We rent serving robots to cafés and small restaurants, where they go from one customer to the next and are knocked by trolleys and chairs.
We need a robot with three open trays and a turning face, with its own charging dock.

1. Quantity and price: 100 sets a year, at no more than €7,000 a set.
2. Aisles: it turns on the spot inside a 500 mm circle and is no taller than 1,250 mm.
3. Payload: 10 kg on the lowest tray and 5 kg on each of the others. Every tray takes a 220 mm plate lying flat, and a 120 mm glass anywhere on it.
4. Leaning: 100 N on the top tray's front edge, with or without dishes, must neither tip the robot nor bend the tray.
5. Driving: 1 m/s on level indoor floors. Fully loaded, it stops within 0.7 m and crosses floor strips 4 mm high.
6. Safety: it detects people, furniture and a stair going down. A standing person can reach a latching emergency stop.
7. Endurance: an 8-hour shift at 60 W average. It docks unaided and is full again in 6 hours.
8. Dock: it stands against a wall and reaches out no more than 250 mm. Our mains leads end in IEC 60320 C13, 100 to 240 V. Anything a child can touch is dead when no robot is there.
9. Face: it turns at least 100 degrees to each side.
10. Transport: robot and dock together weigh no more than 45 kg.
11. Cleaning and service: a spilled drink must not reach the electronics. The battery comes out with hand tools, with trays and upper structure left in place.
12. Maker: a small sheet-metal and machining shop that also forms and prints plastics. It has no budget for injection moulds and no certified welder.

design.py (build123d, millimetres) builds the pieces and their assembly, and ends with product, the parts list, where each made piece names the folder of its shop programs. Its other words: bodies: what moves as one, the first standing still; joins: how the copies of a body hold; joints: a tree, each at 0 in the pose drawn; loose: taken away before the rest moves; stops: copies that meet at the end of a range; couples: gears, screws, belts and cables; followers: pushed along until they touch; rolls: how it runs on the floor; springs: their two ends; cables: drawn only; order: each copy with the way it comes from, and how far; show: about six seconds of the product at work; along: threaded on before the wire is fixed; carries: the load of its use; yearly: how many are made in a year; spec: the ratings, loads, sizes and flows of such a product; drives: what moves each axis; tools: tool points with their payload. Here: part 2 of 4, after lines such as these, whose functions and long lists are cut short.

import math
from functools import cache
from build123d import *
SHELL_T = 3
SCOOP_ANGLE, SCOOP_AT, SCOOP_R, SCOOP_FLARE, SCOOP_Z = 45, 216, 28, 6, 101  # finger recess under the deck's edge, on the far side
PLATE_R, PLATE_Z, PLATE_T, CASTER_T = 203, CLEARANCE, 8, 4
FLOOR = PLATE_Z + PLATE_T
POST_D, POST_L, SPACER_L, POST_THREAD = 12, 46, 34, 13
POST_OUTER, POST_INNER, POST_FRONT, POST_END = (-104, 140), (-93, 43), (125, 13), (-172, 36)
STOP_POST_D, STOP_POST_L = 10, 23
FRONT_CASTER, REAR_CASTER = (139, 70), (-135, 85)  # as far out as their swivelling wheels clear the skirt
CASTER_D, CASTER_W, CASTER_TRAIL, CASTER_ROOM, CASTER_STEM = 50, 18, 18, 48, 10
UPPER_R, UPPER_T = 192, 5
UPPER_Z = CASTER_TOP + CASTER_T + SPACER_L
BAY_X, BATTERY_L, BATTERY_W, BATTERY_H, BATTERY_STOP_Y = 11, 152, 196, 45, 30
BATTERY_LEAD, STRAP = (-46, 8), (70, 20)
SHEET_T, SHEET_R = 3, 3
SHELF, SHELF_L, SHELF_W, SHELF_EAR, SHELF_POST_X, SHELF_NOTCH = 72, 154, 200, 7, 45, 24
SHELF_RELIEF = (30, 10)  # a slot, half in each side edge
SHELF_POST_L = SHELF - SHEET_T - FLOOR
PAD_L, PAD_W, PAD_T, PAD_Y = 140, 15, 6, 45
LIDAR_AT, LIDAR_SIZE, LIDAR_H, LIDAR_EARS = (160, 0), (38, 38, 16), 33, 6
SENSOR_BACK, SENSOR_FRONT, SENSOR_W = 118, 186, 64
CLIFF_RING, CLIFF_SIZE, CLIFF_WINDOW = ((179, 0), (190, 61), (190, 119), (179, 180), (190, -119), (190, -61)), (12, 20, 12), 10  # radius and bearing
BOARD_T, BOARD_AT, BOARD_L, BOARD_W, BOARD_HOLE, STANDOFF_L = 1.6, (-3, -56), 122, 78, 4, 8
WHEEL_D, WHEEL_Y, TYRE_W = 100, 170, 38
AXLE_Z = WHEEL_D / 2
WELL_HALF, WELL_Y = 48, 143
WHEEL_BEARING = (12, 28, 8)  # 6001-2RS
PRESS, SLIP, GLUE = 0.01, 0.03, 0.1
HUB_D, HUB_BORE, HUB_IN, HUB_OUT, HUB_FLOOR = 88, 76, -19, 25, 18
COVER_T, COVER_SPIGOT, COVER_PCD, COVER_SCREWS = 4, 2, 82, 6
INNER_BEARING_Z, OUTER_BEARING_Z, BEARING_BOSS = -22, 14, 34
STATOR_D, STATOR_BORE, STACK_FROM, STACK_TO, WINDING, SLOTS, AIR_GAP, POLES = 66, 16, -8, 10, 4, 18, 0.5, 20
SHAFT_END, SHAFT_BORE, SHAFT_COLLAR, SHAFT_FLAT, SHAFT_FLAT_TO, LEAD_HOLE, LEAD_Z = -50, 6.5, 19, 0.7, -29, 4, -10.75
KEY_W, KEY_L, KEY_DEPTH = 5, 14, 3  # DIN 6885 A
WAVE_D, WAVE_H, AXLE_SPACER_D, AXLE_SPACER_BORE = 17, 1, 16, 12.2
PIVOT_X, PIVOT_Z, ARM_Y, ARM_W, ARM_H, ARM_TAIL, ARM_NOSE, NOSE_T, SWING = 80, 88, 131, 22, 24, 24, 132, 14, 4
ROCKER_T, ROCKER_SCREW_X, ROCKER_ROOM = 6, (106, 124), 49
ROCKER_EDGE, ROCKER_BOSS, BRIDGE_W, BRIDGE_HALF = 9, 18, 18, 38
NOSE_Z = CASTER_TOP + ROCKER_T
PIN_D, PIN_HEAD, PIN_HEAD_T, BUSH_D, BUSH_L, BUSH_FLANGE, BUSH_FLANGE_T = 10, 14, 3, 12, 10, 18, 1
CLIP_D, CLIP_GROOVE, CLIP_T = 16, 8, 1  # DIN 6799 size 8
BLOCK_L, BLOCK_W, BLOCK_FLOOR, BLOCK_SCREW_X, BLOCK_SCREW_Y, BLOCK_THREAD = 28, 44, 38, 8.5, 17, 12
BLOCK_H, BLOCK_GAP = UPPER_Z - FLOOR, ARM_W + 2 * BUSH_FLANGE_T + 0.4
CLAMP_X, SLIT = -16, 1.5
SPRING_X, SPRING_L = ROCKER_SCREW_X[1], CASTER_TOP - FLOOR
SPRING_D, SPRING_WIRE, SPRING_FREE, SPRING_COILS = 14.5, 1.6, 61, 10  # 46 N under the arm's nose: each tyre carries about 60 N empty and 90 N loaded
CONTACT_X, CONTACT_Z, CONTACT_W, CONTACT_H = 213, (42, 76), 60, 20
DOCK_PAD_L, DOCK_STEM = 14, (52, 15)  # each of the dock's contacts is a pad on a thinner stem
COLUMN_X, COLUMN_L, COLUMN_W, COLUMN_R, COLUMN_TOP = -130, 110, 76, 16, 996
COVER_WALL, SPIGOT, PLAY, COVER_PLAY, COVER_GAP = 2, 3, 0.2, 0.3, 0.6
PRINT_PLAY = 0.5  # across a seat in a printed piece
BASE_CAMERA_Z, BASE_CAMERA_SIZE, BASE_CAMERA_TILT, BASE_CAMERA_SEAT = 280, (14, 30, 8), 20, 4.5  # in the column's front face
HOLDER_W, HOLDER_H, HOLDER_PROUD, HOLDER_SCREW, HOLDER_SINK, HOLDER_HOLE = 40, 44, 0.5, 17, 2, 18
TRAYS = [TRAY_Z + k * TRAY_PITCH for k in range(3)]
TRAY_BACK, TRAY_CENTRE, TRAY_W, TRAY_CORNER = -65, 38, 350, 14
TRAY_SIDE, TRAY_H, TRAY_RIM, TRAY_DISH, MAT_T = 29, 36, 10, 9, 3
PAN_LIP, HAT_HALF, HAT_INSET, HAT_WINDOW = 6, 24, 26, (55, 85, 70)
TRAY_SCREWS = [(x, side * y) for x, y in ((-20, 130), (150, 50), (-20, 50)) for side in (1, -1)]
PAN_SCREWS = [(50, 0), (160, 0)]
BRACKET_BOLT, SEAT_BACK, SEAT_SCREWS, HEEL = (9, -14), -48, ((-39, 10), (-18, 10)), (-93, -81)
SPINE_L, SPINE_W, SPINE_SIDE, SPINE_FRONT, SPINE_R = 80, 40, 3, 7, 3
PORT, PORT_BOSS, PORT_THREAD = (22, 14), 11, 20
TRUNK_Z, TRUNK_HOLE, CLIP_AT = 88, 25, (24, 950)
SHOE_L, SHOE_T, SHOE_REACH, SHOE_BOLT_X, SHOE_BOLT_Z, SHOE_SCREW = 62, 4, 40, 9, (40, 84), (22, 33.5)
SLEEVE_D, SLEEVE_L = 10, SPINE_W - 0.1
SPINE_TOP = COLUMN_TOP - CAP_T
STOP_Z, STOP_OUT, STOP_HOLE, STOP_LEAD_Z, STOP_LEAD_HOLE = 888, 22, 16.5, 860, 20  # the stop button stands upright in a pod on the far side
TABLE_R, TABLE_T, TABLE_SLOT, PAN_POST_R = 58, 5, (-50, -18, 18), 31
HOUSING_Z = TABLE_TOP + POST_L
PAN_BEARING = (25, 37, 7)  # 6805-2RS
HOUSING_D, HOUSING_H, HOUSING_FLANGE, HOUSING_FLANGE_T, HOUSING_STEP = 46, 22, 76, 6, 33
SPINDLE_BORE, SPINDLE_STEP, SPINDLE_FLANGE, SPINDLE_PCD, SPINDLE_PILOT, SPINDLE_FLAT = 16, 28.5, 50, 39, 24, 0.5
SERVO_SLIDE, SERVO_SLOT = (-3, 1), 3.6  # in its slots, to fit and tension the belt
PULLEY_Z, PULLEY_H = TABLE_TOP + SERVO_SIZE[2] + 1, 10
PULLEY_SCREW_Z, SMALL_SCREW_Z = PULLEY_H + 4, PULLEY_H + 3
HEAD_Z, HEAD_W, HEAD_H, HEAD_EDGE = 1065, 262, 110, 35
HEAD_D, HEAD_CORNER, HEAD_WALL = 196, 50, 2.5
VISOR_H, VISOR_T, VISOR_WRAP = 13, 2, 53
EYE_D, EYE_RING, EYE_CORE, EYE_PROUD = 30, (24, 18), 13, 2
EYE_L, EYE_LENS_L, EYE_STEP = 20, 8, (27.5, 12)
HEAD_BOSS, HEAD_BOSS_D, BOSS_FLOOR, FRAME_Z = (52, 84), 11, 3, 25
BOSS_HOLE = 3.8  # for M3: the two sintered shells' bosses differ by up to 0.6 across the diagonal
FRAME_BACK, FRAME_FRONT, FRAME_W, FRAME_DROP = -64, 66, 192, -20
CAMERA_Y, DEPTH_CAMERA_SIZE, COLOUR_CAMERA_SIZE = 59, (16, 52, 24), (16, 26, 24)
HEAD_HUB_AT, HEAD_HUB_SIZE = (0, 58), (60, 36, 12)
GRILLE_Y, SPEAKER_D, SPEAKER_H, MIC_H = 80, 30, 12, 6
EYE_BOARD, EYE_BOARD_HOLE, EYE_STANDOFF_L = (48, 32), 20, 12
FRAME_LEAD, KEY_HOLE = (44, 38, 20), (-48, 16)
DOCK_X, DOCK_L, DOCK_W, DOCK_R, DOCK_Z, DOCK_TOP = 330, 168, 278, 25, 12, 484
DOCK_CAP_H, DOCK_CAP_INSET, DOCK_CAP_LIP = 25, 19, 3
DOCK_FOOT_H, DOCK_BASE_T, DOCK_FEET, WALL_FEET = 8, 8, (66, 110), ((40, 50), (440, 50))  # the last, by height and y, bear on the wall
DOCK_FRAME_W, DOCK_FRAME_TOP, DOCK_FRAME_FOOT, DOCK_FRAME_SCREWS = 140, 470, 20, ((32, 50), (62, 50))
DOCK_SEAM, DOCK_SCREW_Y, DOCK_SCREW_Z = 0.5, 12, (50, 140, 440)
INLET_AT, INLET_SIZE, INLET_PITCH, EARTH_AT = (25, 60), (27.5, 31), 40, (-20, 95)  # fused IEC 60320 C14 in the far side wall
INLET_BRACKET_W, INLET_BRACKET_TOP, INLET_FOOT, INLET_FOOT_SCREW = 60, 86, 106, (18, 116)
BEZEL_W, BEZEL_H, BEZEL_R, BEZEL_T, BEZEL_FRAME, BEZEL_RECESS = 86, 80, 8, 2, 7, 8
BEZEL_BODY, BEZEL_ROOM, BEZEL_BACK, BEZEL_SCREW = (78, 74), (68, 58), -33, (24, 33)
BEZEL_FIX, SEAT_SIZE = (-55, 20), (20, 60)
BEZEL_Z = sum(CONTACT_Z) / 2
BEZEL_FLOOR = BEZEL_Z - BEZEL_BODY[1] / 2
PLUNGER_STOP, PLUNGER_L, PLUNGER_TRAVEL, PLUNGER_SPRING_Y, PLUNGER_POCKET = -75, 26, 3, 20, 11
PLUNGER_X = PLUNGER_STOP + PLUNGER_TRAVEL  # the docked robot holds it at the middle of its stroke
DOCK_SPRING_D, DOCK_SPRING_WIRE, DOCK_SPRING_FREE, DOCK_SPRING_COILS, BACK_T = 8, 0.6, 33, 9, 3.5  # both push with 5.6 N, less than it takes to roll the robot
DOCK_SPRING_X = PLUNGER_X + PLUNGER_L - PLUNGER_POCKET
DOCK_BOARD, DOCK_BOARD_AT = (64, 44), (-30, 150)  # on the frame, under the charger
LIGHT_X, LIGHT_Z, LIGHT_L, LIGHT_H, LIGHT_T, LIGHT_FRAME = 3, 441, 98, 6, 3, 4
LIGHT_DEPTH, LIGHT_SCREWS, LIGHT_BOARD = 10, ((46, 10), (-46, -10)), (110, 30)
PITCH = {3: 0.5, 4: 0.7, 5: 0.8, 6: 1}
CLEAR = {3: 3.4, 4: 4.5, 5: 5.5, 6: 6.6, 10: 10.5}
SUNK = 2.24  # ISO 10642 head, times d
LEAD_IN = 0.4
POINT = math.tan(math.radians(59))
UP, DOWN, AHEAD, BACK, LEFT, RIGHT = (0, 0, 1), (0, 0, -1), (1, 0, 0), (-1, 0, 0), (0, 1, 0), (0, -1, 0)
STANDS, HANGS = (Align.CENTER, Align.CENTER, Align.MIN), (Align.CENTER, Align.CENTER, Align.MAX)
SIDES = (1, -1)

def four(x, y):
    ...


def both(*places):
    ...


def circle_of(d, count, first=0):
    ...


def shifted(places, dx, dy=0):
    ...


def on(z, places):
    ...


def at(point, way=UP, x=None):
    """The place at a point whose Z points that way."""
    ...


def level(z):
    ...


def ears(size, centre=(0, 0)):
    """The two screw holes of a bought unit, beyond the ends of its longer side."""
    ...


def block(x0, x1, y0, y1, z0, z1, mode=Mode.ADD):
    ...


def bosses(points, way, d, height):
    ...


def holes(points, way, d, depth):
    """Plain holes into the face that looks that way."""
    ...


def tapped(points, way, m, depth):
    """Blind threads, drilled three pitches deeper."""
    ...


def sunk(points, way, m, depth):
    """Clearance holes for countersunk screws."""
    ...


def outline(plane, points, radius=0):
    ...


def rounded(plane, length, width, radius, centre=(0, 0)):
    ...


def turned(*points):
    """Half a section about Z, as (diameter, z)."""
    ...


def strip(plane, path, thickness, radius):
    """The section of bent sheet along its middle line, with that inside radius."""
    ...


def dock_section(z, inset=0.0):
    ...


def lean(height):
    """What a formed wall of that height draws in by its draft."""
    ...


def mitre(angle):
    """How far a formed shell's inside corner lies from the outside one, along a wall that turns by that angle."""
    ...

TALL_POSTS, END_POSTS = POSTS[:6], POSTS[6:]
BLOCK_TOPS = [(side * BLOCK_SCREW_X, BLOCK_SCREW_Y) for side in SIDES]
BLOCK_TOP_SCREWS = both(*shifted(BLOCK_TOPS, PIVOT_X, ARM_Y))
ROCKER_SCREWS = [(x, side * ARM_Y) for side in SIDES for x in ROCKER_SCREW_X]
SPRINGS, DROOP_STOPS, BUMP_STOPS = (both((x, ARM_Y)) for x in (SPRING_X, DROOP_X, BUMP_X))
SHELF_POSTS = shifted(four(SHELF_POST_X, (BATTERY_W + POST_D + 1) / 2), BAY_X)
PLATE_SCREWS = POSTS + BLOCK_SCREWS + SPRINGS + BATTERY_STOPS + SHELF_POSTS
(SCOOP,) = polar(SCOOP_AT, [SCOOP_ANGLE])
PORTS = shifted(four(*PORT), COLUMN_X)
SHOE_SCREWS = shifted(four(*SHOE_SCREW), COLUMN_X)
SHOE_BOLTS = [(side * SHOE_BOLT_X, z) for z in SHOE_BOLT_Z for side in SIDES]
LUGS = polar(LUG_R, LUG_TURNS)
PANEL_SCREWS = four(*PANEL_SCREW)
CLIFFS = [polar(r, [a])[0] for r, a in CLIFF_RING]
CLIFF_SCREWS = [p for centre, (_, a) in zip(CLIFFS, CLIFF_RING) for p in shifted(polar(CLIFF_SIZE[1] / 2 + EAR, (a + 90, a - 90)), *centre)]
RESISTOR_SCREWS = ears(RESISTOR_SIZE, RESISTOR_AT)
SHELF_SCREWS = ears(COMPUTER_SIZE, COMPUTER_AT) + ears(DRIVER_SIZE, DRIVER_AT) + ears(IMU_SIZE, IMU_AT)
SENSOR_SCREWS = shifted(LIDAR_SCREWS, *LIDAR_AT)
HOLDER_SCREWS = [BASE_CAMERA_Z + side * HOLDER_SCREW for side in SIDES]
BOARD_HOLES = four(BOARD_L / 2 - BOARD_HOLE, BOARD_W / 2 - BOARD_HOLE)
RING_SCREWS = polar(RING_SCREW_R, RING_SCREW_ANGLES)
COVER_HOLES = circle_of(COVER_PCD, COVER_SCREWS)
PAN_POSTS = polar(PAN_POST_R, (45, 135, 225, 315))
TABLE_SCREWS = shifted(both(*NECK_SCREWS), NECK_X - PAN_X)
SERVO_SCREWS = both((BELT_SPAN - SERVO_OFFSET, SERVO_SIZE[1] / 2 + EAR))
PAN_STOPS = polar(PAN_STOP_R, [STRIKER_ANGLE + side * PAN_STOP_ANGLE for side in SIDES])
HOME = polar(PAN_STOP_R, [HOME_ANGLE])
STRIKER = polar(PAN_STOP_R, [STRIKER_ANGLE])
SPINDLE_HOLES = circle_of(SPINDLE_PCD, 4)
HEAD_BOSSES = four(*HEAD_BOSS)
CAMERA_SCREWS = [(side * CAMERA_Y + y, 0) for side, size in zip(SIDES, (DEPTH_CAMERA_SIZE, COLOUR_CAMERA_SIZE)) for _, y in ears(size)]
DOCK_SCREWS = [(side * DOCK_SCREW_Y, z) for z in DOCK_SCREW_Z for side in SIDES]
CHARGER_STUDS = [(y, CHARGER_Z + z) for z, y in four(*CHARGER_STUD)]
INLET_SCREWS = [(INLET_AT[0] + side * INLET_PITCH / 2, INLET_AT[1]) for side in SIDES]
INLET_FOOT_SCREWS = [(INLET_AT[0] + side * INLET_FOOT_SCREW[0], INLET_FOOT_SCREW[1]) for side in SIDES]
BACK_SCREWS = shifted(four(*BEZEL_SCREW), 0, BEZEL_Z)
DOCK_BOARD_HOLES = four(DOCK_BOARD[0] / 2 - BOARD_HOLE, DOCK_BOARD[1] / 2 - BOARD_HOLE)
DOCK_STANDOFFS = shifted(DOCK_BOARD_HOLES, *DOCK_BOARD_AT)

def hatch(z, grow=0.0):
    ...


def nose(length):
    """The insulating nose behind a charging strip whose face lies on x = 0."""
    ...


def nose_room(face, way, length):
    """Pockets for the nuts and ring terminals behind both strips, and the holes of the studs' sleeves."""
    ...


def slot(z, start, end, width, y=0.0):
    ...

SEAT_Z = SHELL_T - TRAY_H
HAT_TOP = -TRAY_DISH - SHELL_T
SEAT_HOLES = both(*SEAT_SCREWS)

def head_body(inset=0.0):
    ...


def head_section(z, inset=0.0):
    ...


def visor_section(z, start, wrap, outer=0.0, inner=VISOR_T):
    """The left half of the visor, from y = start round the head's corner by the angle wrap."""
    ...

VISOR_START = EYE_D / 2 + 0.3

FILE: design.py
@cache
def head_shell():
    """Both shells as one: a belt behind the visor, its recess, the cameras' slit and the eye's seat."""
    with BuildPart() as belt:
        extrude(head_section(-VISOR_H, 1), 2 * VISOR_H)
        extrude(head_section(-VISOR_H, 2 * HEAD_WALL), 2 * VISOR_H, mode=Mode.SUBTRACT)
        block(-HEAD_D, HEAD_D / 2 - HEAD_CORNER + 10, -HEAD_W, HEAD_W, 0, VISOR_H, Mode.SUBTRACT)
    with BuildPart() as recess:
        extrude(visor_section(-VISOR_H / 2 - COVER_PLAY, 0, VISOR_WRAP + 0.7, -1), VISOR_H + 2 * COVER_PLAY, dir=UP)
        mirror(about=Plane.XZ)
    with BuildPart() as part:
        add(head_body())
        add(head_body(HEAD_WALL), mode=Mode.SUBTRACT)
        add(belt.part)
        add(recess.part, mode=Mode.SUBTRACT)
        bosses([(HEAD_D / 2 - VISOR_T, 0, 0)], BACK, EYE_D + 6, EYE_STEP[1] - 2)
        for side in SIDES:
            block(HEAD_D / 2 - 10, HEAD_D / 2, side * 24, side * (HEAD_W / 2 - HEAD_CORNER), 1.5 - VISOR_H / 2, VISOR_H / 2 - 1.5, Mode.SUBTRACT)
        holes([(HEAD_D / 2, 0, 0)], AHEAD, EYE_D + PRINT_PLAY, EYE_STEP[1] - EYE_PROUD)
        holes([(HEAD_D / 2, 0, 0)], AHEAD, EYE_STEP[0] + PRINT_PLAY, EYE_L)
    return part.part


def make_lower_shell():
    floor = -HEAD_H / 2
    with BuildPart() as lip:
        extrude(head_section(-1, HEAD_WALL + PRINT_PLAY), 5)
        extrude(head_section(-1, 2 * HEAD_WALL), 5, mode=Mode.SUBTRACT)
        block(HEAD_D / 2 - HEAD_CORNER + 9, HEAD_D, -HEAD_W, HEAD_W, -1, 4, Mode.SUBTRACT)
    with BuildPart() as part:
        add(head_shell())
        split(bisect_by=Plane.XY, keep=Keep.BOTTOM)
        add(lip.part)
        bosses([(0, 0, floor + 1)], UP, 2 * (TABLE_R + 1 + HEAD_WALL), 9)  # splash lip
        holes([(0, 0, floor)], DOWN, 2 * (TABLE_R + 1), 10)
        bosses(on(floor + 1, HEAD_BOSSES), UP, HEAD_BOSS_D, FRAME_Z - floor - 1)
        for x, y in HEAD_BOSSES:  # ribs
            side = math.copysign(1, y)
            extrude(outline(Plane.YZ.offset(x), [(y, floor + 1), (y - side * 28, floor + 1), (y, 0)]), 1, both=True)
        holes(on(floor, HEAD_BOSSES), DOWN, 7, FRAME_Z - floor - BOSS_FLOOR)
        holes(on(FRAME_Z, HEAD_BOSSES), UP, BOSS_HOLE, BOSS_FLOOR)
        bosses(on(floor + 1, both((0, GRILLE_Y))), UP, SPEAKER_D + 4, 5)  # seats and grilles of speaker and microphones
        holes(on(floor + 6, both((0, GRILLE_Y))), UP, SPEAKER_D + PRINT_PLAY, 6 - HEAD_WALL)
        holes(on(floor, both(*shifted([(0, 0)] + circle_of(10, 6) + circle_of(20, 12), 0, GRILLE_Y))), DOWN, 2.5, HEAD_WALL)
    return part.part


def make_upper_shell():
    seat = FRAME_Z + SHEET_T
    with BuildPart() as part:
        add(head_shell())
        split(bisect_by=Plane.XY, keep=Keep.TOP)
        bosses(on(seat, HEAD_BOSSES), UP, HEAD_BOSS_D - 2, HEAD_H / 2 - 1 - seat)
        holes(on(seat, HEAD_BOSSES), DOWN, 4, 10)
    return part.part


def make_visor():
    with BuildPart() as part:
        extrude(visor_section(-VISOR_H / 2, VISOR_START, VISOR_WRAP), VISOR_H, dir=UP)
    return part.part


def make_eye_bezel():
    """Along Z, with its face on z = 0: two dark sleeves, tied by spokes, keep the ring's light from the core's."""
    with BuildPart() as part:
        Cylinder(EYE_D / 2, EYE_STEP[1], align=HANGS)
        chamfer(part.edges().group_by(Axis.Z)[-1], 1)
        Cylinder(EYE_STEP[0] / 2, EYE_L, align=HANGS)
        holes([(0, 0, 0)], UP, EYE_RING[0] + PRINT_PLAY, EYE_L)
        bosses([(0, 0, 0)], DOWN, EYE_RING[1] - PRINT_PLAY, EYE_L)
        with Locations((0, 0, -EYE_LENS_L)), PolarLocations(EYE_D / 3, 3):
            Box(6, 1.5, EYE_L - EYE_LENS_L, align=HANGS)
        holes([(0, 0, 0)], UP, EYE_CORE + PRINT_PLAY, EYE_LENS_L)
        holes([(0, 0, 0)], UP, EYE_CORE - 2, EYE_L)
    return part.part


EYE_RING_OUTSIDE = [(EYE_RING[0] - 1, 0), (EYE_RING[0], -0.5), (EYE_RING[0], -EYE_LENS_L)]
EYE_CORE_OUTSIDE = [(EYE_CORE - 2, 1), (EYE_CORE, 0), (EYE_CORE, -EYE_LENS_L)]


def make_eye_ring():
    with BuildPart() as part:
        revolve(turned((EYE_RING[1], 0), *EYE_RING_OUTSIDE, (EYE_RING[1], -EYE_LENS_L)), Axis.Z)
    return part.part


def make_eye_core():
    with BuildPart() as part:
        revolve(turned((0, 1), *EYE_CORE_OUTSIDE, (0, -EYE_LENS_L)), Axis.Z)
    return part.part


# ================================================================ dock shells
DOCK_REAR, DOCK_SIDE = (DOCK_L - SHELL_T) / 2, (DOCK_W - SHELL_T) / 2
DOCK_PATH = [(DOCK_REAR, DOCK_SEAM / 2), *four(DOCK_REAR, DOCK_SIDE), (DOCK_REAR, -DOCK_SEAM / 2)]


def make_dock_body():
    """One sheet, bent hot round four corners, with its seam at the rear."""
    with BuildPart() as part:
        extrude(strip(level(DOCK_Z), DOCK_PATH, SHELL_T, DOCK_R - SHELL_T), DOCK_TOP - DOCK_Z, dir=UP)
        extrude(rounded(Plane.YZ, BEZEL_BODY[0] + 0.6, BEZEL_BODY[1] + 0.6, 5.3, (0, BEZEL_Z)), -DOCK_L, mode=Mode.SUBTRACT)
        extrude(rounded(Plane.XZ, LIGHT_L + 2 * LIGHT_FRAME + 0.6, LIGHT_H + 2 * LIGHT_FRAME + 0.6, 2.3, (LIGHT_X, LIGHT_Z)), DOCK_W, mode=Mode.SUBTRACT)
        extrude(rounded(Plane.XZ, *INLET_SIZE, 2, INLET_AT), -DOCK_W, mode=Mode.SUBTRACT)
        holes([(x, DOCK_W / 2, z) for x, z in INLET_SCREWS], LEFT, CLEAR[3], SHELL_T)
        holes([(DOCK_L / 2, y, z) for y, z in DOCK_SCREWS], AHEAD, CLEAR[3], SHELL_T)
        for z in DOCK_VENTS:
            for side in SIDES:
                extrude(rounded(Plane.YZ, 32, 4, 1.9, (side * (DOCK_FRAME_W / 2 + 22), z)), DOCK_L, mode=Mode.SUBTRACT)
    return part.part


DOCK_VENTS = [first + 10 * k for first in (60, 410) for k in range(5)]


def dock_cap_body(inside=False):
    """The cap as a solid, or the room under it, which is the forming tool."""
    slope = math.degrees(math.atan2(DOCK_CAP_H - DOCK_CAP_LIP, DOCK_CAP_INSET))
    wall, below = SHELL_T * inside, 10 * inside
    with BuildPart() as part:
        loft([dock_section(-below, wall - lean(below)), dock_section(DOCK_CAP_LIP - mitre(90 - slope) * inside, wall + lean(DOCK_CAP_LIP)),
              dock_section(DOCK_CAP_H - wall, DOCK_CAP_INSET + mitre(slope) * inside)], ruled=True)
        fillet(part.edges().group_by(Axis.Z)[-1], 6 - wall)
    return part.part


def make_dock_cap():
    with BuildPart() as part:
        add(dock_cap_body())
        add(dock_cap_body(inside=True), mode=Mode.SUBTRACT)
    return part.part


def across(x):
    return Plane.YZ.offset(x)


def make_dock_bezel():
    """The framed recess round the contacts, and the guide of their plunger."""
    face = -DOCK_L / 2 - BEZEL_T
    with BuildPart() as part:
        extrude(rounded(across(face), BEZEL_W, BEZEL_H, BEZEL_R, (0, BEZEL_Z)), BEZEL_T)
        chamfer(part.edges().group_by(Axis.X)[0], 1)
        extrude(rounded(across(face), *BEZEL_BODY, 5, (0, BEZEL_Z)), BEZEL_BACK - face)
        extrude(rounded(across(face), BEZEL_W - 2 * BEZEL_FRAME, BEZEL_H - 2 * BEZEL_FRAME, 4, (0, BEZEL_Z)), BEZEL_RECESS, mode=Mode.SUBTRACT)
        extrude(rounded(across(PLUNGER_STOP), *BEZEL_ROOM, 2, (0, BEZEL_Z)), BEZEL_BACK - PLUNGER_STOP, mode=Mode.SUBTRACT)
        for z in CONTACT_Z:
            block(face, PLUNGER_STOP, -CONTACT_W / 2 - 0.5, CONTACT_W / 2 + 0.5, z - CONTACT_H / 2 - 0.5, z + CONTACT_H / 2 + 0.5, Mode.SUBTRACT)
        holes([(BEZEL_BACK, y, z) for y, z in BACK_SCREWS], AHEAD, 2.3, 9)
        holes(on(BEZEL_FLOOR, both(BEZEL_FIX)), DOWN, 5, (BEZEL_BODY[1] - BEZEL_ROOM[1]) / 2)
    return part.part


def make_dock_plunger():
    face, rear = CONTACT_X - DOCK_X, PLUNGER_X + PLUNGER_L
    with BuildPart() as part:
        extrude(rounded(across(PLUNGER_X), BEZEL_ROOM[0] - 0.8, BEZEL_ROOM[1] - 0.8, 2, (0, BEZEL_Z)), PLUNGER_L)
        with Locations(*[at((face, 0, z), UP, BACK) for z in CONTACT_Z]):
            add(nose(DOCK_PAD_L))
        for z in CONTACT_Z:
            extrude(rounded(across(face + DOCK_PAD_L), *DOCK_STEM, 2, (0, z)), PLUNGER_X - face - DOCK_PAD_L)
        nose_room(face, -1, rear - face)
        holes([(rear, side * PLUNGER_SPRING_Y, BEZEL_Z) for side in SIDES], AHEAD, DOCK_SPRING_D + 1, PLUNGER_POCKET)
    return part.part


def make_light_frame():
    """Along Z, with the dock's inner face on z = 0: its nose fills the window, and the light board is screwed to its back."""
    with BuildPart() as part:
        extrude(rounded(level(0), LIGHT_L + 2 * LIGHT_FRAME, LIGHT_H + 2 * LIGHT_FRAME, 2), SHELL_T + 0.5)
        extrude(rounded(level(0), *LIGHT_BOARD, 2), -2)
        bosses(on(0, LIGHT_SCREWS), DOWN, 7, LIGHT_DEPTH)
        extrude(rounded(level(SHELL_T + 0.5), LIGHT_L + PRINT_PLAY, LIGHT_H + PRINT_PLAY, 1.2), -LIGHT_T, mode=Mode.SUBTRACT)
        extrude(rounded(level(SHELL_T), LIGHT_L - 2, LIGHT_H - 2, 1), -LIGHT_DEPTH, mode=Mode.SUBTRACT)
        holes(on(-LIGHT_DEPTH, LIGHT_SCREWS), DOWN, 2.3, LIGHT_DEPTH - 1)
    return part.part


def make_light_bar():
    with BuildPart() as part:
        extrude(rounded(level(0), LIGHT_L, LIGHT_H, 1), LIGHT_T)
    return part.part


# ================================================================ base frame
def make_bottom_plate():
    """Thick, since it is the foot of a tall column; its screws lie flush, so that nothing catches on a sill."""
    with BuildPart() as part:
        with BuildSketch() as sketch:
            Circle(PLATE_R)
            with Locations(*both(REAR_CASTER)):
                Circle(CASTER_ROOM, mode=Mode.SUBTRACT)
            for x, y in both(FRONT_CASTER):  # open to the rim
                SlotCenterPoint((2 * x, 2 * y), (x, y), 2 * ROCKER_ROOM, mode=Mode.SUBTRACT)
            with Locations(*both((0, WELL_Y + 50))):
                RectangleRounded(2 * WELL_HALF, 100, 4, mode=Mode.SUBTRACT)
            fillet([v for v in sketch.vertices() if abs(math.hypot(v.X, v.Y) - PLATE_R) < 0.01 and abs(v.Y) > 1], 3)
        extrude(amount=PLATE_T)
        for d, places in [(CLIFF_WINDOW, CLIFFS), *BOTTOM_THREADS]:
            holes(on(PLATE_T, places), UP, d, PLATE_T)
        for m, places in BOTTOM_SCREWS:
            sunk(on(0, places), DOWN, m, PLATE_T)
    return part.part


BOTTOM_SCREWS = [(5, PLATE_SCREWS), (6, PORTS), (4, SHOE_SCREWS + LUGS + PANEL_SCREWS)]
BOTTOM_THREADS = [(5, DROOP_STOPS), (3, CLIFF_SCREWS + RESISTOR_SCREWS)]


def make_upper_plate():
    with BuildPart() as part:
        with BuildSketch():
            Circle(UPPER_R)
            with Locations(*both((0, WELL_Y + 52))):
                RectangleRounded(2 * WELL_HALF, 100, 4, mode=Mode.SUBTRACT)
            with Locations((COLUMN_X, 0)):
                RectangleRounded(SPINE_L + 1, SPINE_W + 1, SPINE_R, mode=Mode.SUBTRACT)
            add(hatch(0), mode=Mode.SUBTRACT)
            with Locations(*both((0, ARM_Y), (CLAMP_X, ARM_Y))):  # for the key that frees a wheel
                Circle(4, mode=Mode.SUBTRACT)
            with Locations(SCOOP):
                Circle(SCOOP_R + SCOOP_FLARE + SHELL_T, mode=Mode.SUBTRACT)
        extrude(amount=UPPER_T)
        sunk(on(UPPER_T, TALL_POSTS + BLOCK_TOP_SCREWS), UP, 5, UPPER_T)
        holes(on(UPPER_T, BUMP_STOPS), UP, 5, UPPER_T)
        sunk(on(UPPER_T, SHOE_SCREWS), UP, 4, UPPER_T)
        holes(on(UPPER_T, RING_SCREWS), UP, 3, UPPER_T)
    return part.part


def pin_outline(d, length, edge=0.5):
    """A round piece from z = length down to 0, chamfered at both ends."""
    return [(d - 2 * edge, length), (d, length - edge), (d, edge), (d - 2 * edge, 0)]


def tapped_post(length):
    with BuildPart() as part:
        revolve(turned((0, length), *pin_outline(POST_D, length), (0, 0)), Axis.Z)
        tapped([(0, 0, length)], UP, 5, POST_THREAD)
        tapped([(0, 0, 0)], DOWN, 5, POST_THREAD)
    return part.part


def make_post():
    return tapped_post(POST_L)


def make_shelf_post():
    """It carries the shelf, and keeps the battery from sliding sideways."""
    return tapped_post(SHELF_POST_L)


def make_spacer():
    with BuildPart() as part:
        revolve(turned((CLEAR[5], SPACER_L), *pin_outline(POST_D, SPACER_L), (CLEAR[5], 0)), Axis.Z)
    return part.part


def make_stop_post():
    """It ends the head's turn, keeps the battery from sliding, and guides a wheel spring."""
    with BuildPart() as part:
        revolve(turned((0, STOP_POST_L), *pin_outline(STOP_POST_D, STOP_POST_L), (0, 0)), Axis.Z)
        tapped([(0, 0, 0)], DOWN, 5, POST_THREAD)
    return part.part


def make_crush_sleeve():
    """It keeps a shoe bolt from squeezing the hollow spine."""
    with BuildPart() as part:
        revolve(turned((CLEAR[6], SLEEVE_L), *pin_outline(SLEEVE_D, SLEEVE_L), (CLEAR[6], 0)), Axis.Z)
    return part.part


def make_caster_plate():
    """Round a rear caster's axis; turned over, it serves the other hand."""
    posts = shifted((POST_OUTER, POST_END, POST_INNER), -REAR_CASTER[0], -REAR_CASTER[1])
    with BuildPart() as part:
        with BuildSketch():
            with Locations(*posts):
                Circle(9)
            Circle(22)
            for a, b in zip(posts, posts[1:] + posts[:1]):
                SlotCenterPoint(Vector(*a) / 2 + Vector(*b) / 2, b, 18)
            Polygon(*posts, align=None)
        extrude(amount=CASTER_T)
        holes(on(CASTER_T, posts), UP, CLEAR[5], CASTER_T)
        holes([(0, 0, CASTER_T)], UP, CLEAR[CASTER_STEM], CASTER_T)
    return part.part


def make_sensor_plate():
    """Clamped on the front posts, it reaches out between the front casters and holds the lidar sunk in its window."""
    with BuildPart() as part:
        extrude(rounded(level(0), SENSOR_FRONT - SENSOR_BACK, SENSOR_W, 3, ((SENSOR_FRONT + SENSOR_BACK) / 2, 0)), CASTER_T)
        extrude(rounded(level(0), LIDAR_SIZE[0] + 1, LIDAR_SIZE[1] + 1, 2, LIDAR_AT), CASTER_T, mode=Mode.SUBTRACT)
        holes(on(CASTER_T, both(POST_FRONT)), UP, CLEAR[5], CASTER_T)
        holes(on(CASTER_T, SENSOR_SCREWS), UP, 3, CASTER_T)
    return part.part


STANDOFF_D = 4.2


def make_shelf():
    """It holds the battery down and carries the electronics; four screws on top free it, and the battery's lead rises through its notch. Its sides are cut back where the motor cables swing."""
    with BuildPart() as part:
        with BuildSketch():
            with Locations((BAY_X, 0)):
                RectangleRounded(SHELF_L, SHELF_W, 4)
            with Locations(*SHELF_POSTS):
                Circle(SHELF_EAR)
            with Locations((BAY_X - SHELF_L / 2, BATTERY_LEAD[1])):
                SlotCenterToCenter(2 * (BATTERY_LEAD[0] - BAY_X + SHELF_L / 2), SHELF_NOTCH, mode=Mode.SUBTRACT)
            with Locations(*both((0, SHELF_W / 2))):
                SlotOverall(*SHELF_RELIEF, mode=Mode.SUBTRACT)
        extrude(amount=SHEET_T)
        for d, places in ((CLEAR[5], SHELF_POSTS), (3, SHELF_SCREWS), (STANDOFF_D, shifted(BOARD_HOLES, *BOARD_AT))):
            holes(on(SHEET_T, places), UP, d, SHEET_T)
    return part.part


def make_battery_pad():
    """Foam, squeezed by a third between shelf and battery."""
    with BuildPart() as part:
        extrude(rounded(level(0), PAD_L, PAD_W, 3), PAD_T)
    return part.part


def bare_board(length, width, places, d=3.2):
    with BuildPart() as part:
        extrude(rounded(level(0), length, width, 2), BOARD_T)
        holes(on(BOARD_T, places), UP, d, BOARD_T)
    return part.part

def make_power_board():
    return bare_board(BOARD_L, BOARD_W, BOARD_HOLES)


# ================================================================ hub motor: Z points outboard, from the tyre's middle
INNER_SHOULDER = INNER_BEARING_Z + WHEEL_BEARING[2]
SHAFT_TIP = OUTER_BEARING_Z + WHEEL_BEARING[2]
SEAT_D, CLAMP_D = WHEEL_BEARING[0] - PRESS, WHEEL_BEARING[0] - SLIP  # g5: the outer rings turn and are pressed, the inner ones stand still and slide on
OUTER_SHOULDER, ARM_FACE = OUTER_BEARING_Z - WAVE_H, ARM_Y + ARM_W / 2 - WHEEL_Y
STATOR_SEAT, KEY_Z = STATOR_BORE + 3 * PRESS, (STACK_FROM + STACK_TO) / 2
WHEEL_SEAT, PAN_SEAT = WHEEL_BEARING[1] - 2 * PRESS, PAN_BEARING[1] - 2 * PRESS  # N7
SHAFT_OUTBOARD = [(SEAT_D - 1, SHAFT_TIP), (SEAT_D, SHAFT_TIP - 0.5), (SEAT_D, OUTER_SHOULDER), (STATOR_BORE - 0.6, OUTER_SHOULDER),
                  (STATOR_SEAT, OUTER_SHOULDER - 0.5), (STATOR_SEAT, STACK_FROM), (SHAFT_COLLAR, STACK_FROM)]
SHAFT_INBOARD = [(CLAMP_D - 1, SHAFT_END), (CLAMP_D, SHAFT_END + 0.5), (CLAMP_D, INNER_BEARING_Z - 1), (SEAT_D, INNER_BEARING_Z - 0.5), (SEAT_D, INNER_SHOULDER),
                 (STATOR_BORE, INNER_SHOULDER), (STATOR_BORE, INNER_SHOULDER + 0.5), (SHAFT_COLLAR, INNER_SHOULDER + 0.5)]
SHAFT_BORE_TO = LEAD_Z + 3


def keyway():
    with BuildSketch(across(STATOR_BORE / 2 - KEY_DEPTH)) as sketch:
        with Locations((0, KEY_Z)):
            SlotOverall(KEY_L, KEY_W, rotation=90)
    return sketch.sketch


def make_motor_shaft():
    """It stands still; key and flat take the motor's torque. Phases and encoder cores each enter its bore by one side of the cross hole."""
    with BuildPart() as part:
        revolve(turned((0, SHAFT_TIP), *SHAFT_OUTBOARD, *SHAFT_INBOARD[::-1], (SHAFT_BORE, SHAFT_END), (SHAFT_BORE, SHAFT_BORE_TO), (0, SHAFT_BORE_TO + SHAFT_BORE / 2 / POINT)), Axis.Z)
        block(WHEEL_BEARING[0] / 2 - SHAFT_FLAT, SHAFT_COLLAR, -SHAFT_COLLAR, SHAFT_COLLAR, SHAFT_END, SHAFT_FLAT_TO, Mode.SUBTRACT)
        holes([(SHAFT_COLLAR / 2, 0, LEAD_Z)], AHEAD, LEAD_HOLE, SHAFT_COLLAR)
        extrude(keyway(), KEY_W, mode=Mode.SUBTRACT)
    return part.part


HUB_OUTSIDE = [(HUB_D - 1, HUB_IN), (HUB_D, HUB_IN + 0.5), (HUB_D, HUB_OUT - 2), (HUB_D - 4, HUB_OUT)]
HUB_INSIDE = [(HUB_BORE + 1, HUB_IN), (HUB_BORE, HUB_IN + 0.5), (HUB_BORE, STACK_TO), (HUB_BORE - 6, STACK_TO), (HUB_BORE - 6, HUB_FLOOR - 1.5),
              (WHEEL_SEAT + 1, HUB_FLOOR - 1.5), (WHEEL_SEAT, HUB_FLOOR - 1), (WHEEL_SEAT, SHAFT_TIP), (22, SHAFT_TIP), (22, SHAFT_TIP + 1)]
COVER_FACE = HUB_IN - COVER_T
COVER_OUTSIDE = [(BEARING_BOSS - 1, INNER_SHOULDER), (BEARING_BOSS, INNER_SHOULDER - 0.5), (BEARING_BOSS, HUB_IN + COVER_SPIGOT), (HUB_BORE - 1, HUB_IN + COVER_SPIGOT),
                 (HUB_BORE - SLIP, HUB_IN + COVER_SPIGOT - 0.5), (HUB_BORE - SLIP, HUB_IN), (HUB_D, HUB_IN), (HUB_D, COVER_FACE)]
COVER_INSIDE = [(WHEEL_SEAT + 1, INNER_SHOULDER), (WHEEL_SEAT, INNER_SHOULDER - 0.5), (WHEEL_SEAT, INNER_BEARING_Z), (22, INNER_BEARING_Z), (22, COVER_FACE)]


def make_wheel_hub():
    """Its floor stays clear of the end windings, also when a side load presses the wave washer flat."""
    with BuildPart() as part:
        revolve(turned(*HUB_OUTSIDE, (0, HUB_OUT), (0, SHAFT_TIP + 1), *HUB_INSIDE[::-1]), Axis.Z)
        tapped(on(HUB_IN, COVER_HOLES), DOWN, 3, 7)
    return part.part


def make_hub_cover():
    with BuildPart() as part:
        revolve(turned(*COVER_OUTSIDE, *COVER_INSIDE[::-1]), Axis.Z)
        holes(on(COVER_FACE, COVER_HOLES), DOWN, CLEAR[3], COVER_T)
    return part.part


def make_tyre():
    with BuildPart() as part:
        Cylinder(WHEEL_D / 2, TYRE_W)
        fillet(part.edges().filter_by(GeomType.CIRCLE), 4)
        Cylinder(HUB_D / 2 + 0.05, TYRE_W, mode=Mode.SUBTRACT)
    return part.part


AXLE_SPACER_L = INNER_BEARING_Z - ARM_FACE


def make_axle_spacer():
    """Between the arm and the inboard bearing's inner ring: it sets the wheel's place along its axle."""
    with BuildPart() as part:
        revolve(turned((AXLE_SPACER_BORE, AXLE_SPACER_L), *pin_outline(AXLE_SPACER_D, AXLE_SPACER_L, 0.3), (AXLE_SPACER_BORE, 0)), Axis.Z)
    return part.part


# ================================================================ suspension: from the axle, or from the floor under the pivot
ARM_BORES = [(0, 0, WHEEL_BEARING[0]), (PIVOT_X, PIVOT_Z - AXLE_Z, BUSH_D)]
NOSE_SCREWS = [(x, 0, NOSE_Z + NOSE_T - AXLE_Z) for x in ROCKER_SCREW_X]


def arm_section():
    """From the axle's clamp up to the pivot and on to the nose; the step at the pivot's height meets the bump stop."""
    half, pivot, under, over = ARM_H / 2, PIVOT_Z - AXLE_Z, NOSE_Z - AXLE_Z, NOSE_Z + NOSE_T - AXLE_Z
    corners = [(-ARM_TAIL, half), (-ARM_TAIL, -half), (28, -half), (PIVOT_X - half, under), (ARM_NOSE, under), (ARM_NOSE, over), (PIVOT_X + 18, over),
               (PIVOT_X + 8, pivot + half), (PIVOT_X - 8, pivot + half), (PIVOT_X - 28, pivot), (18, pivot), (9, half)]
    with BuildSketch(Plane.XZ) as sketch:
        Polygon(*corners, align=None)
        for k, corner in enumerate(corners):
            fillet(sketch.vertices().sort_by_distance((*corner, 0))[0], 7 if k in (3, 6, 9, 11) else 2)
    return sketch.sketch


def make_swing_arm():
    with BuildPart() as part:
        extrude(arm_section(), ARM_W / 2, both=True)
        for x, z, d in ARM_BORES:
            holes([(x, ARM_W / 2, z)], LEFT, d, ARM_W)
            lead_in([(x, side * ARM_W / 2, z) for side in SIDES], (LEFT, RIGHT), d)
        holes(NOSE_SCREWS, UP, 6, NOSE_T)
        block(-ARM_TAIL, 0, -ARM_W, ARM_W, -SLIT / 2, SLIT / 2, Mode.SUBTRACT)
        holes([(CLAMP_X, 0, ARM_H / 2)], UP, CLEAR[5], ARM_H / 2)
        holes([(CLAMP_X, 0, 0)], UP, 5, ARM_H / 2)
        holes([(0, 0, ARM_H / 2)], UP, 5, ARM_H / 2)
    return part.part


def lead_in(points, ways, d):
    with Locations(*[at(p, way) for p, way in zip(points, ways)]):
        Cone(d / 2, d / 2 + LEAD_IN, LEAD_IN, align=HANGS, mode=Mode.SUBTRACT)


def make_rocker_plate():
    """Screwed under the noses of both arms, it carries the front casters; its bridge passes between the battery and the front posts, and twists by half a degree at most."""
    (x, y), back, end = FRONT_CASTER, ROCKER_SCREW_X[0] - ROCKER_EDGE, ARM_Y + ARM_W / 2
    half = [(back + BRIDGE_W, BRIDGE_HALF), (x + ROCKER_BOSS, y - ROCKER_BOSS), (x + ROCKER_BOSS, y + ROCKER_BOSS), (ROCKER_SCREW_X[1] + ROCKER_EDGE, end), (back, end)]
    with BuildPart() as part:
        extrude(outline(Plane.XY, half + [(u, -v) for u, v in half[::-1]], 6), ROCKER_T)
        holes(on(ROCKER_T, ROCKER_SCREWS), UP, CLEAR[6], ROCKER_T)
        holes(on(ROCKER_T, both(FRONT_CASTER)), UP, CLEAR[CASTER_STEM], ROCKER_T)
    return part.part


def block_section():
    with BuildSketch(Plane.YZ) as sketch:
        Rectangle(BLOCK_W, BLOCK_H, align=(Align.CENTER, Align.MIN))
        with Locations((0, BLOCK_FLOOR)):
            RectangleRounded(BLOCK_GAP, BLOCK_H, 7, align=(Align.CENTER, Align.MIN), mode=Mode.SUBTRACT)
    return sketch.sketch


def make_pivot_block():
    """A fork that stands between both plates; its outer cheek is screwed to the upper one."""
    with BuildPart() as part:
        extrude(block_section(), BLOCK_L / 2, both=True)
        holes([(0, BLOCK_W / 2, PIVOT_Z - FLOOR)], LEFT, PIN_D, BLOCK_W)
        lead_in([(0, -BLOCK_W / 2, PIVOT_Z - FLOOR)], [RIGHT], PIN_D)
        tapped(on(0, both((0, BLOCK_SCREW_Y))), DOWN, 5, BLOCK_THREAD)
        tapped(on(BLOCK_H, BLOCK_TOPS), UP, 5, BLOCK_THREAD)
    return part.part


PIN_L, PIN_GROOVE_Z = BLOCK_W + 4, -BLOCK_W - PLAY
PIN_OUTSIDE = [(PIN_D - 1.2, -PIN_L), (PIN_D - SLIP, 0.6 - PIN_L), (PIN_D - SLIP, 0), (PIN_HEAD, 0), (PIN_HEAD, PIN_HEAD_T)]


def make_pivot_pin():
    with BuildPart() as part:
        revolve(turned((0, -PIN_L), *PIN_OUTSIDE, (0, PIN_HEAD_T)), Axis.Z)
        revolve(turned((CLIP_GROOVE, PIN_GROOVE_Z), (PIN_HEAD, PIN_GROOVE_Z), (PIN_HEAD, PIN_GROOVE_Z - CLIP_T - 0.05), (CLIP_GROOVE, PIN_GROOVE_Z - CLIP_T - 0.05)), Axis.Z, mode=Mode.SUBTRACT)
    return part.part


def tube(outside, inside, length):
    with BuildPart() as part:
        Cylinder(outside / 2, length, align=STANDS)
        Cylinder(inside / 2, length, align=STANDS, mode=Mode.SUBTRACT)
    return part.part


def make_wheel_spring():
    """It stands on the bottom plate round a post, and the head of a rocker screw centres its upper end."""
    return tube(SPRING_D, SPRING_D - 2 * SPRING_WIRE, SPRING_L)


# ================================================================ spine and tray frames
def spine_section():
    with BuildSketch() as void:
        Rectangle(SPINE_L - 2 * SPINE_FRONT, SPINE_W - 2 * SPINE_SIDE)
        with Locations(*four(*PORT)):
            Circle(PORT_BOSS / 2, mode=Mode.SUBTRACT)
        fillet(void.vertices(), 1.5)
    with BuildSketch() as sketch:
        RectangleRounded(SPINE_L, SPINE_W, SPINE_R)
        add(void.sketch, mode=Mode.SUBTRACT)
        with Locations(*four(*PORT)):
            Circle((6 - PITCH[6]) / 2, mode=Mode.SUBTRACT)
    return sketch.sketch


SPINE_BOLTS = [(SPINE_L / 2, side * BRACKET_BOLT[0], z + BRACKET_BOLT[1]) for z in TRAYS for side in SIDES]


def make_spine():
    """An extrusion with four screw ports; the cable trunk runs inside it."""
    with BuildPart() as part:
        extrude(spine_section().moved(Pos(0, 0, FLOOR)), SPINE_TOP - FLOOR)
        holes(on(FLOOR, four(*PORT)), DOWN, 6, PORT_THREAD)
        holes(on(SPINE_TOP, four(*PORT)), UP, 6, PORT_THREAD)
        holes([(x, SPINE_W / 2, z) for x, z in SHOE_BOLTS], LEFT, SLEEVE_D + PLAY, SPINE_W)
        holes([(SPINE_L / 2, 0, TRUNK_Z)], AHEAD, TRUNK_HOLE, SPINE_FRONT)
        holes(SPINE_BOLTS, AHEAD, 6, SPINE_FRONT)
        holes([(0, SPINE_W / 2, STOP_LEAD_Z)], LEFT, STOP_LEAD_HOLE, SPINE_SIDE)
        holes([(SPINE_L / 2, 0, BASE_CAMERA_Z)], AHEAD, HOLDER_HOLE, SPINE_FRONT)
        holes([(SPINE_L / 2, 0, z) for z in HOLDER_SCREWS], AHEAD, 3, SPINE_FRONT)
    return part.part


SHOE_WEB = (SPINE_W + SHOE_T) / 2
SHOE_PATH = [(SHOE_REACH, FLOOR + SHOE_T / 2), (SHOE_WEB, FLOOR + SHOE_T / 2), (SHOE_WEB, UPPER_Z - SHOE_T / 2), (SHOE_REACH, UPPER_Z - SHOE_T / 2)]


def make_column_shoe():
    """One on each side of the spine, tying it to both plates."""
    with BuildPart() as part:
        extrude(strip(Plane.YZ, SHOE_PATH, SHOE_T, SHOE_T), SHOE_L / 2, both=True)
        holes([(x, SPINE_W / 2 + SHOE_T, z) for x, z in SHOE_BOLTS], LEFT, CLEAR[6], SHOE_T)
        holes([(side * SHOE_SCREW[0], SHOE_SCREW[1], z) for z in (FLOOR + SHOE_T, UPPER_Z) for side in SIDES], UP, 4, SHOE_T)
    return part.part


HAT_PATH = [(y * side, z) for side, rows in ((-1, (0, 1, 2)), (1, (2, 1, 0)))
            for y, z in [((TRAY_W / 2, HAT_TOP - SHEET_T / 2), (HAT_HALF, HAT_TOP - SHEET_T / 2), (HAT_HALF, SEAT_Z + SHEET_T / 2))[k] for k in rows]]


def make_tray_stiffener():
    """A hat: its channel lies on the bracket, and its wings carry the tray."""
    back, front = TRAY_BACK + 16, TRAY_CENTRE + TRAY_W / 2 - HAT_INSET - 6
    with BuildPart() as part:
        extrude(strip(across(back), HAT_PATH, SHEET_T, SHEET_R), front - back, dir=AHEAD)
        wing = TRAY_W / 2 - HAT_INSET
        extrude(outline(level(0), [(back, -wing), (TRAY_CENTRE + 60, -wing + 12), (front, -45), (front, 45), (TRAY_CENTRE + 60, wing - 12), (back, wing)], 10), -TRAY_H, mode=Mode.INTERSECT)
        holes(on(HAT_TOP, both(HAT_WINDOW[:2])), UP, HAT_WINDOW[2], SHEET_T)
        holes(on(HAT_TOP, TRAY_SCREWS), UP, 3, SHEET_T)
        holes(on(SEAT_Z, SEAT_HOLES), DOWN, CLEAR[5], SHEET_T)
        holes(on(SEAT_Z, PAN_SCREWS), DOWN, 3, SHEET_T)
    return part.part


# ================================================================ pan drive: on the pan axis
def make_neck_plate():
    """It closes the head's underside, and carries servo and bearing housing."""
    with BuildPart() as part:
        Cylinder(TABLE_R, TABLE_T, align=STANDS)
        extrude(slot(0, *TABLE_SLOT), TABLE_T, mode=Mode.SUBTRACT)
        sunk(on(0, PAN_POSTS), DOWN, 5, TABLE_T)
        holes(on(TABLE_T, TABLE_SCREWS), UP, CLEAR[4], TABLE_T)
        for x, y in SERVO_SCREWS:
            extrude(slot(0, x + SERVO_SLIDE[0] - SERVO_SLOT / 2, x + SERVO_SLIDE[1] + SERVO_SLOT / 2, SERVO_SLOT, y), TABLE_T, mode=Mode.SUBTRACT)
    return part.part


HOUSING_OUTSIDE = [(HOUSING_D - 1, HOUSING_H), (HOUSING_D, HOUSING_H - 0.5), (HOUSING_D, HOUSING_FLANGE_T), (HOUSING_FLANGE, HOUSING_FLANGE_T), (HOUSING_FLANGE, 0)]
HOUSING_SEAT = [(PAN_SEAT + 1, 0), (PAN_SEAT, 0.5), (PAN_SEAT, PAN_BEARING[2]), (HOUSING_STEP, PAN_BEARING[2])]


def make_bearing_housing():
    with BuildPart() as part:
        revolve(turned(*HOUSING_OUTSIDE, *HOUSING_SEAT, *[(d, HOUSING_H - z) for d, z in HOUSING_SEAT[::-1]]), Axis.Z)
        holes(on(HOUSING_FLANGE_T, PAN_POSTS + PAN_STOPS), UP, CLEAR[5], HOUSING_FLANGE_T)
        holes(on(HOUSING_FLANGE_T, HOME), UP, 5, HOUSING_FLANGE_T)
    return part.part


SPINDLE_END, SPINDLE_SHOULDER = PULLEY_Z - HEAD_Z, HOUSING_Z + HOUSING_H - HEAD_Z
SPINDLE_D, PULLEY_SEAT_D = PAN_BEARING[0] - PRESS, PAN_BEARING[0] - SLIP  # g5: it slides through both pressed-in bearings, and the pulley takes up its end play
SPINDLE_OUTSIDE = [(PULLEY_SEAT_D - 1, SPINDLE_END), (PULLEY_SEAT_D, SPINDLE_END + 0.5), (PULLEY_SEAT_D, HOUSING_Z - HEAD_Z - 1), (SPINDLE_D, HOUSING_Z - HEAD_Z - 0.5), (SPINDLE_D, SPINDLE_SHOULDER),
                   (SPINDLE_STEP, SPINDLE_SHOULDER), (SPINDLE_STEP, SPINDLE_SHOULDER + 2), (SPINDLE_FLANGE, SPINDLE_SHOULDER + 2)]
SPINDLE_HEAD = [(SPINDLE_PILOT - 1, FRAME_Z + SHEET_T), (SPINDLE_PILOT, FRAME_Z + SHEET_T - 0.5), (SPINDLE_PILOT, FRAME_Z), (SPINDLE_FLANGE, FRAME_Z)]
SPINDLE_FLAT_Z = SPINDLE_END + PULLEY_SCREW_Z


def make_spindle():
    """In the head's coordinates; the trunk passes through it."""
    top = FRAME_Z + SHEET_T
    with BuildPart() as part:
        revolve(turned(*SPINDLE_OUTSIDE, *SPINDLE_HEAD[::-1], (SPINDLE_BORE + 2, top), (SPINDLE_BORE, top - 1), (SPINDLE_BORE, SPINDLE_END + 1), (SPINDLE_BORE + 2, SPINDLE_END)), Axis.Z)
        holes(on(FRAME_Z, SPINDLE_HOLES), UP, 4, FRAME_Z - SPINDLE_SHOULDER - 2)
        block(PAN_BEARING[0] / 2 - SPINDLE_FLAT, SPINDLE_FLANGE, -10, 10, SPINDLE_FLAT_Z - 3, SPINDLE_FLAT_Z + 3, Mode.SUBTRACT)
    return part.part


# ================================================================ inside the head
FRAME_PATH = [(FRAME_BACK, FRAME_Z + SHEET_T / 2), (FRAME_FRONT - SHEET_T / 2, FRAME_Z + SHEET_T / 2), (FRAME_FRONT - SHEET_T / 2, FRAME_DROP)]
EYE_STANDOFFS = [(side * EYE_BOARD_HOLE, 0) for side in SIDES]
EYE_BOARD_X = FRAME_FRONT - SHEET_T + EYE_STANDOFF_L


def make_head_frame():
    """It lies on the spindle, between the bosses of both shells; its front flange carries cameras and eye board."""
    with BuildPart() as part:
        extrude(strip(Plane.XZ, FRAME_PATH, SHEET_T, SHEET_R), FRAME_W / 2, both=True)
        fillet(part.edges().filter_by(Axis.Z).group_by(Axis.X)[0], 8)
        for d, places in ((SPINDLE_PILOT + 0.3, [(0, 0)]), (CLEAR[4], SPINDLE_HOLES + STRIKER), (CLEAR[3], HEAD_BOSSES), (3, ears(HEAD_HUB_SIZE, HEAD_HUB_AT)),
                          (FRAME_LEAD[2], four(*FRAME_LEAD[:2])), (KEY_HOLE[1], [(KEY_HOLE[0], 0)])):  # the last one turns over each of the neck's screws
            holes(on(FRAME_Z + SHEET_T, places), UP, d, SHEET_T)
        holes([(FRAME_FRONT, y, z) for y, z in CAMERA_SCREWS], AHEAD, 3, SHEET_T)
        holes([(FRAME_FRONT, y, z) for y, z in EYE_STANDOFFS], AHEAD, STANDOFF_D, SHEET_T)
        holes([(FRAME_FRONT, y, 0) for y in (CAMERA_Y, 0, -CAMERA_Y)], AHEAD, 16, SHEET_T)
    return part.part


def make_eye_board():
    return bare_board(*EYE_BOARD, EYE_STANDOFFS)


# ================================================================ inside the dock
DOCK_BASE_TOP = DOCK_FOOT_H + DOCK_BASE_T
DOCK_WEB = DOCK_L / 2 - SHELL_T - SHEET_T
DOCK_FRAME_PATH = [(DOCK_FRAME_FOOT, DOCK_BASE_TOP + SHEET_T / 2), (DOCK_WEB + SHEET_T / 2, DOCK_BASE_TOP + SHEET_T / 2),
                   (DOCK_WEB + SHEET_T / 2, DOCK_FRAME_TOP), (DOCK_WEB - 20, DOCK_FRAME_TOP)]


def make_dock_base():
    """Its weight keeps the dock in place."""
    with BuildPart() as part:
        extrude(dock_section(0, SHELL_T + 0.4), DOCK_BASE_T)
        holes(on(DOCK_BASE_T, both(*DOCK_FRAME_SCREWS) + INLET_FOOT_SCREWS), UP, 5, DOCK_BASE_T)
        holes(on(DOCK_BASE_T, both(BEZEL_FIX)), UP, CLEAR[4], DOCK_BASE_T)
    return part.part


def make_bezel_seat():
    """The contact cartridge is screwed down on it from below, and comes out forward."""
    with BuildPart() as part:
        extrude(rounded(level(DOCK_BASE_TOP), *SEAT_SIZE, 3, (BEZEL_FIX[0], 0)), BEZEL_FLOOR - DOCK_BASE_TOP)
        chamfer(part.edges().group_by(Axis.Z)[-1], 1)
        holes(on(BEZEL_FLOOR, both(BEZEL_FIX)), UP, CLEAR[4], BEZEL_FLOOR - DOCK_BASE_TOP)
    return part.part


INLET_WALL = DOCK_W / 2 - SHELL_T
INLET_PATH = [(INLET_FOOT, DOCK_BASE_TOP + SHEET_T / 2), (INLET_WALL - SHEET_T / 2, DOCK_BASE_TOP + SHEET_T / 2), (INLET_WALL - SHEET_T / 2, INLET_BRACKET_TOP)]


def make_inlet_bracket():
    """It takes the mains inlet's screws at the side, so that the dock's back stands against a wall."""
    with BuildPart() as part:
        extrude(strip(across(INLET_AT[0]), INLET_PATH, SHEET_T, SHEET_R), INLET_BRACKET_W / 2, both=True)
        extrude(rounded(Plane.XZ, *INLET_SIZE, 2, INLET_AT), -DOCK_W, mode=Mode.SUBTRACT)
        holes([(x, INLET_WALL, z) for x, z in INLET_SCREWS], LEFT, 3, SHEET_T)
        holes(on(DOCK_BASE_TOP + SHEET_T, INLET_FOOT_SCREWS), UP, CLEAR[5], SHEET_T)
    return part.part


def make_dock_frame():
    with BuildPart() as part:
        extrude(strip(Plane.XZ, DOCK_FRAME_PATH, SHEET_T, SHEET_R), DOCK_FRAME_W / 2, both=True)
        holes(on(DOCK_BASE_TOP + SHEET_T, both(*DOCK_FRAME_SCREWS)), UP, CLEAR[5], SHEET_T)
        for d, places in ((4, CHARGER_STUDS + [EARTH_AT]), (3, DOCK_SCREWS), (STANDOFF_D, DOCK_STANDOFFS)):
            holes([(DOCK_WEB, y, z) for y, z in places], BACK, d, SHEET_T)
    return part.part


BACK_LEADS = [(10, z) for z in CONTACT_Z]
DOCK_SWITCH_D = 10


def make_bezel_back():
    """Seat of the plunger's springs, its rear stop, and holder of the switch."""
    stop = BEZEL_BACK - PLUNGER_X - PLUNGER_L - PLUNGER_TRAVEL
    with BuildPart() as part:
        extrude(rounded(across(BEZEL_BACK), *BEZEL_BODY, 5, (0, BEZEL_Z)), BACK_T)
        bosses([(BEZEL_BACK, side * PLUNGER_SPRING_Y, BEZEL_Z) for side in SIDES], BACK, DOCK_SPRING_D - 2 * DOCK_SPRING_WIRE - 0.8, stop)
        bosses([(BEZEL_BACK, side * (BEZEL_ROOM[0] / 2 - 4), BEZEL_Z) for side in SIDES], BACK, 6, stop)
        for d, places in ((CLEAR[3], BACK_SCREWS), (10, BACK_LEADS), (DOCK_SWITCH_D + PRINT_PLAY, [(0, BEZEL_Z)])):
            holes([(BEZEL_BACK + BACK_T, y, z) for y, z in places], AHEAD, d, BACK_T)
    return part.part


DOCK_SPRING_L = BEZEL_BACK - DOCK_SPRING_X


def make_dock_spring():
    return tube(DOCK_SPRING_D, DOCK_SPRING_D - 2 * DOCK_SPRING_WIRE, DOCK_SPRING_L)


def make_dock_board():
    """Its relay keeps the pads dead until the plunger is pressed in and a battery's voltage stands on them."""
    return bare_board(*DOCK_BOARD, DOCK_BOARD_HOLES)


def make_light_board():
    return bare_board(*LIGHT_BOARD, LIGHT_SCREWS)


# ================================================================ standard parts
def hex_socket(z, flats, depth):
    with BuildSketch(level(z)) as sketch:
        RegularPolygon(flats / 2, 6, major_radius=False)
    extrude(sketch.sketch, -depth, mode=Mode.SUBTRACT)


@cache
def screw(kind, m, length):
    """ISO 4762 cap, ISO 7380 button, ISO 10642 countersunk or ISO 4026 set screw."""
    cap, button = {3: 5.5, 4: 7, 5: 8.5, 6: 10}[m], {3: 5.7, 4: 7.6, 5: 9.5, 6: 10.5}[m]
    head = {"ISO4762": [(m, 0), (cap, 0), (cap, 0.9 * m), (0.9 * cap, m), (0, m)],
            "ISO7380": [(m, 0), (button, 0), (button, 0.08 * m), (0.9 * button, 0.22 * m), (0.7 * m, 0.55 * m), (0, 0.55 * m)],
            "ISO10642": [(m, -(SUNK - 1) * m / 2), (SUNK * m, 0), (0, 0)],
            "ISO4026": [(m, 0), (0, 0)]}[kind]
    with BuildPart() as part:
        revolve(turned((0, -length), (0.8 * m, -length), (m, 0.1 * m - length), *head), Axis.Z)
        hex_socket(head[-1][1], m * (0.8 if kind == "ISO4762" else 0.5), 0.35 * m)
    return part.part


@cache
def tapping_screw(length):
    with BuildPart() as part:
        revolve(turned((0, -length), (0.6, -length), (2.9, 2.3 - length), (2.9, 0), (5.5, 0), (5.5, 1.4), (3.6, 2.4), (0, 2.4)), Axis.Z)
    return part.part


@cache
def nut(m, flats, height, collar=0):
    with BuildPart() as part:
        with BuildSketch():
            RegularPolygon(flats / 2, 6, major_radius=False)
        extrude(amount=height)
        if collar:
            bosses([(0, 0, height)], UP, 0.9 * flats, collar)
        holes([(0, 0, 0)], DOWN, m, height + collar)
    return part.part


@cache
def rod(d, length, align=STANDS):
    with BuildPart() as part:
        Cylinder(d / 2, length, align=align)
    return part.part


@cache
def insert(m, length):
    with BuildPart() as part:
        Cylinder((m + 1) / 2, length, align=HANGS)
        Cylinder(m / 2, length, align=HANGS, mode=Mode.SUBTRACT)
    return part.part


def bearing_rings(size, split):
    return tube(split, size[0], size[2]), tube(size[1], split + 0.6, size[2])
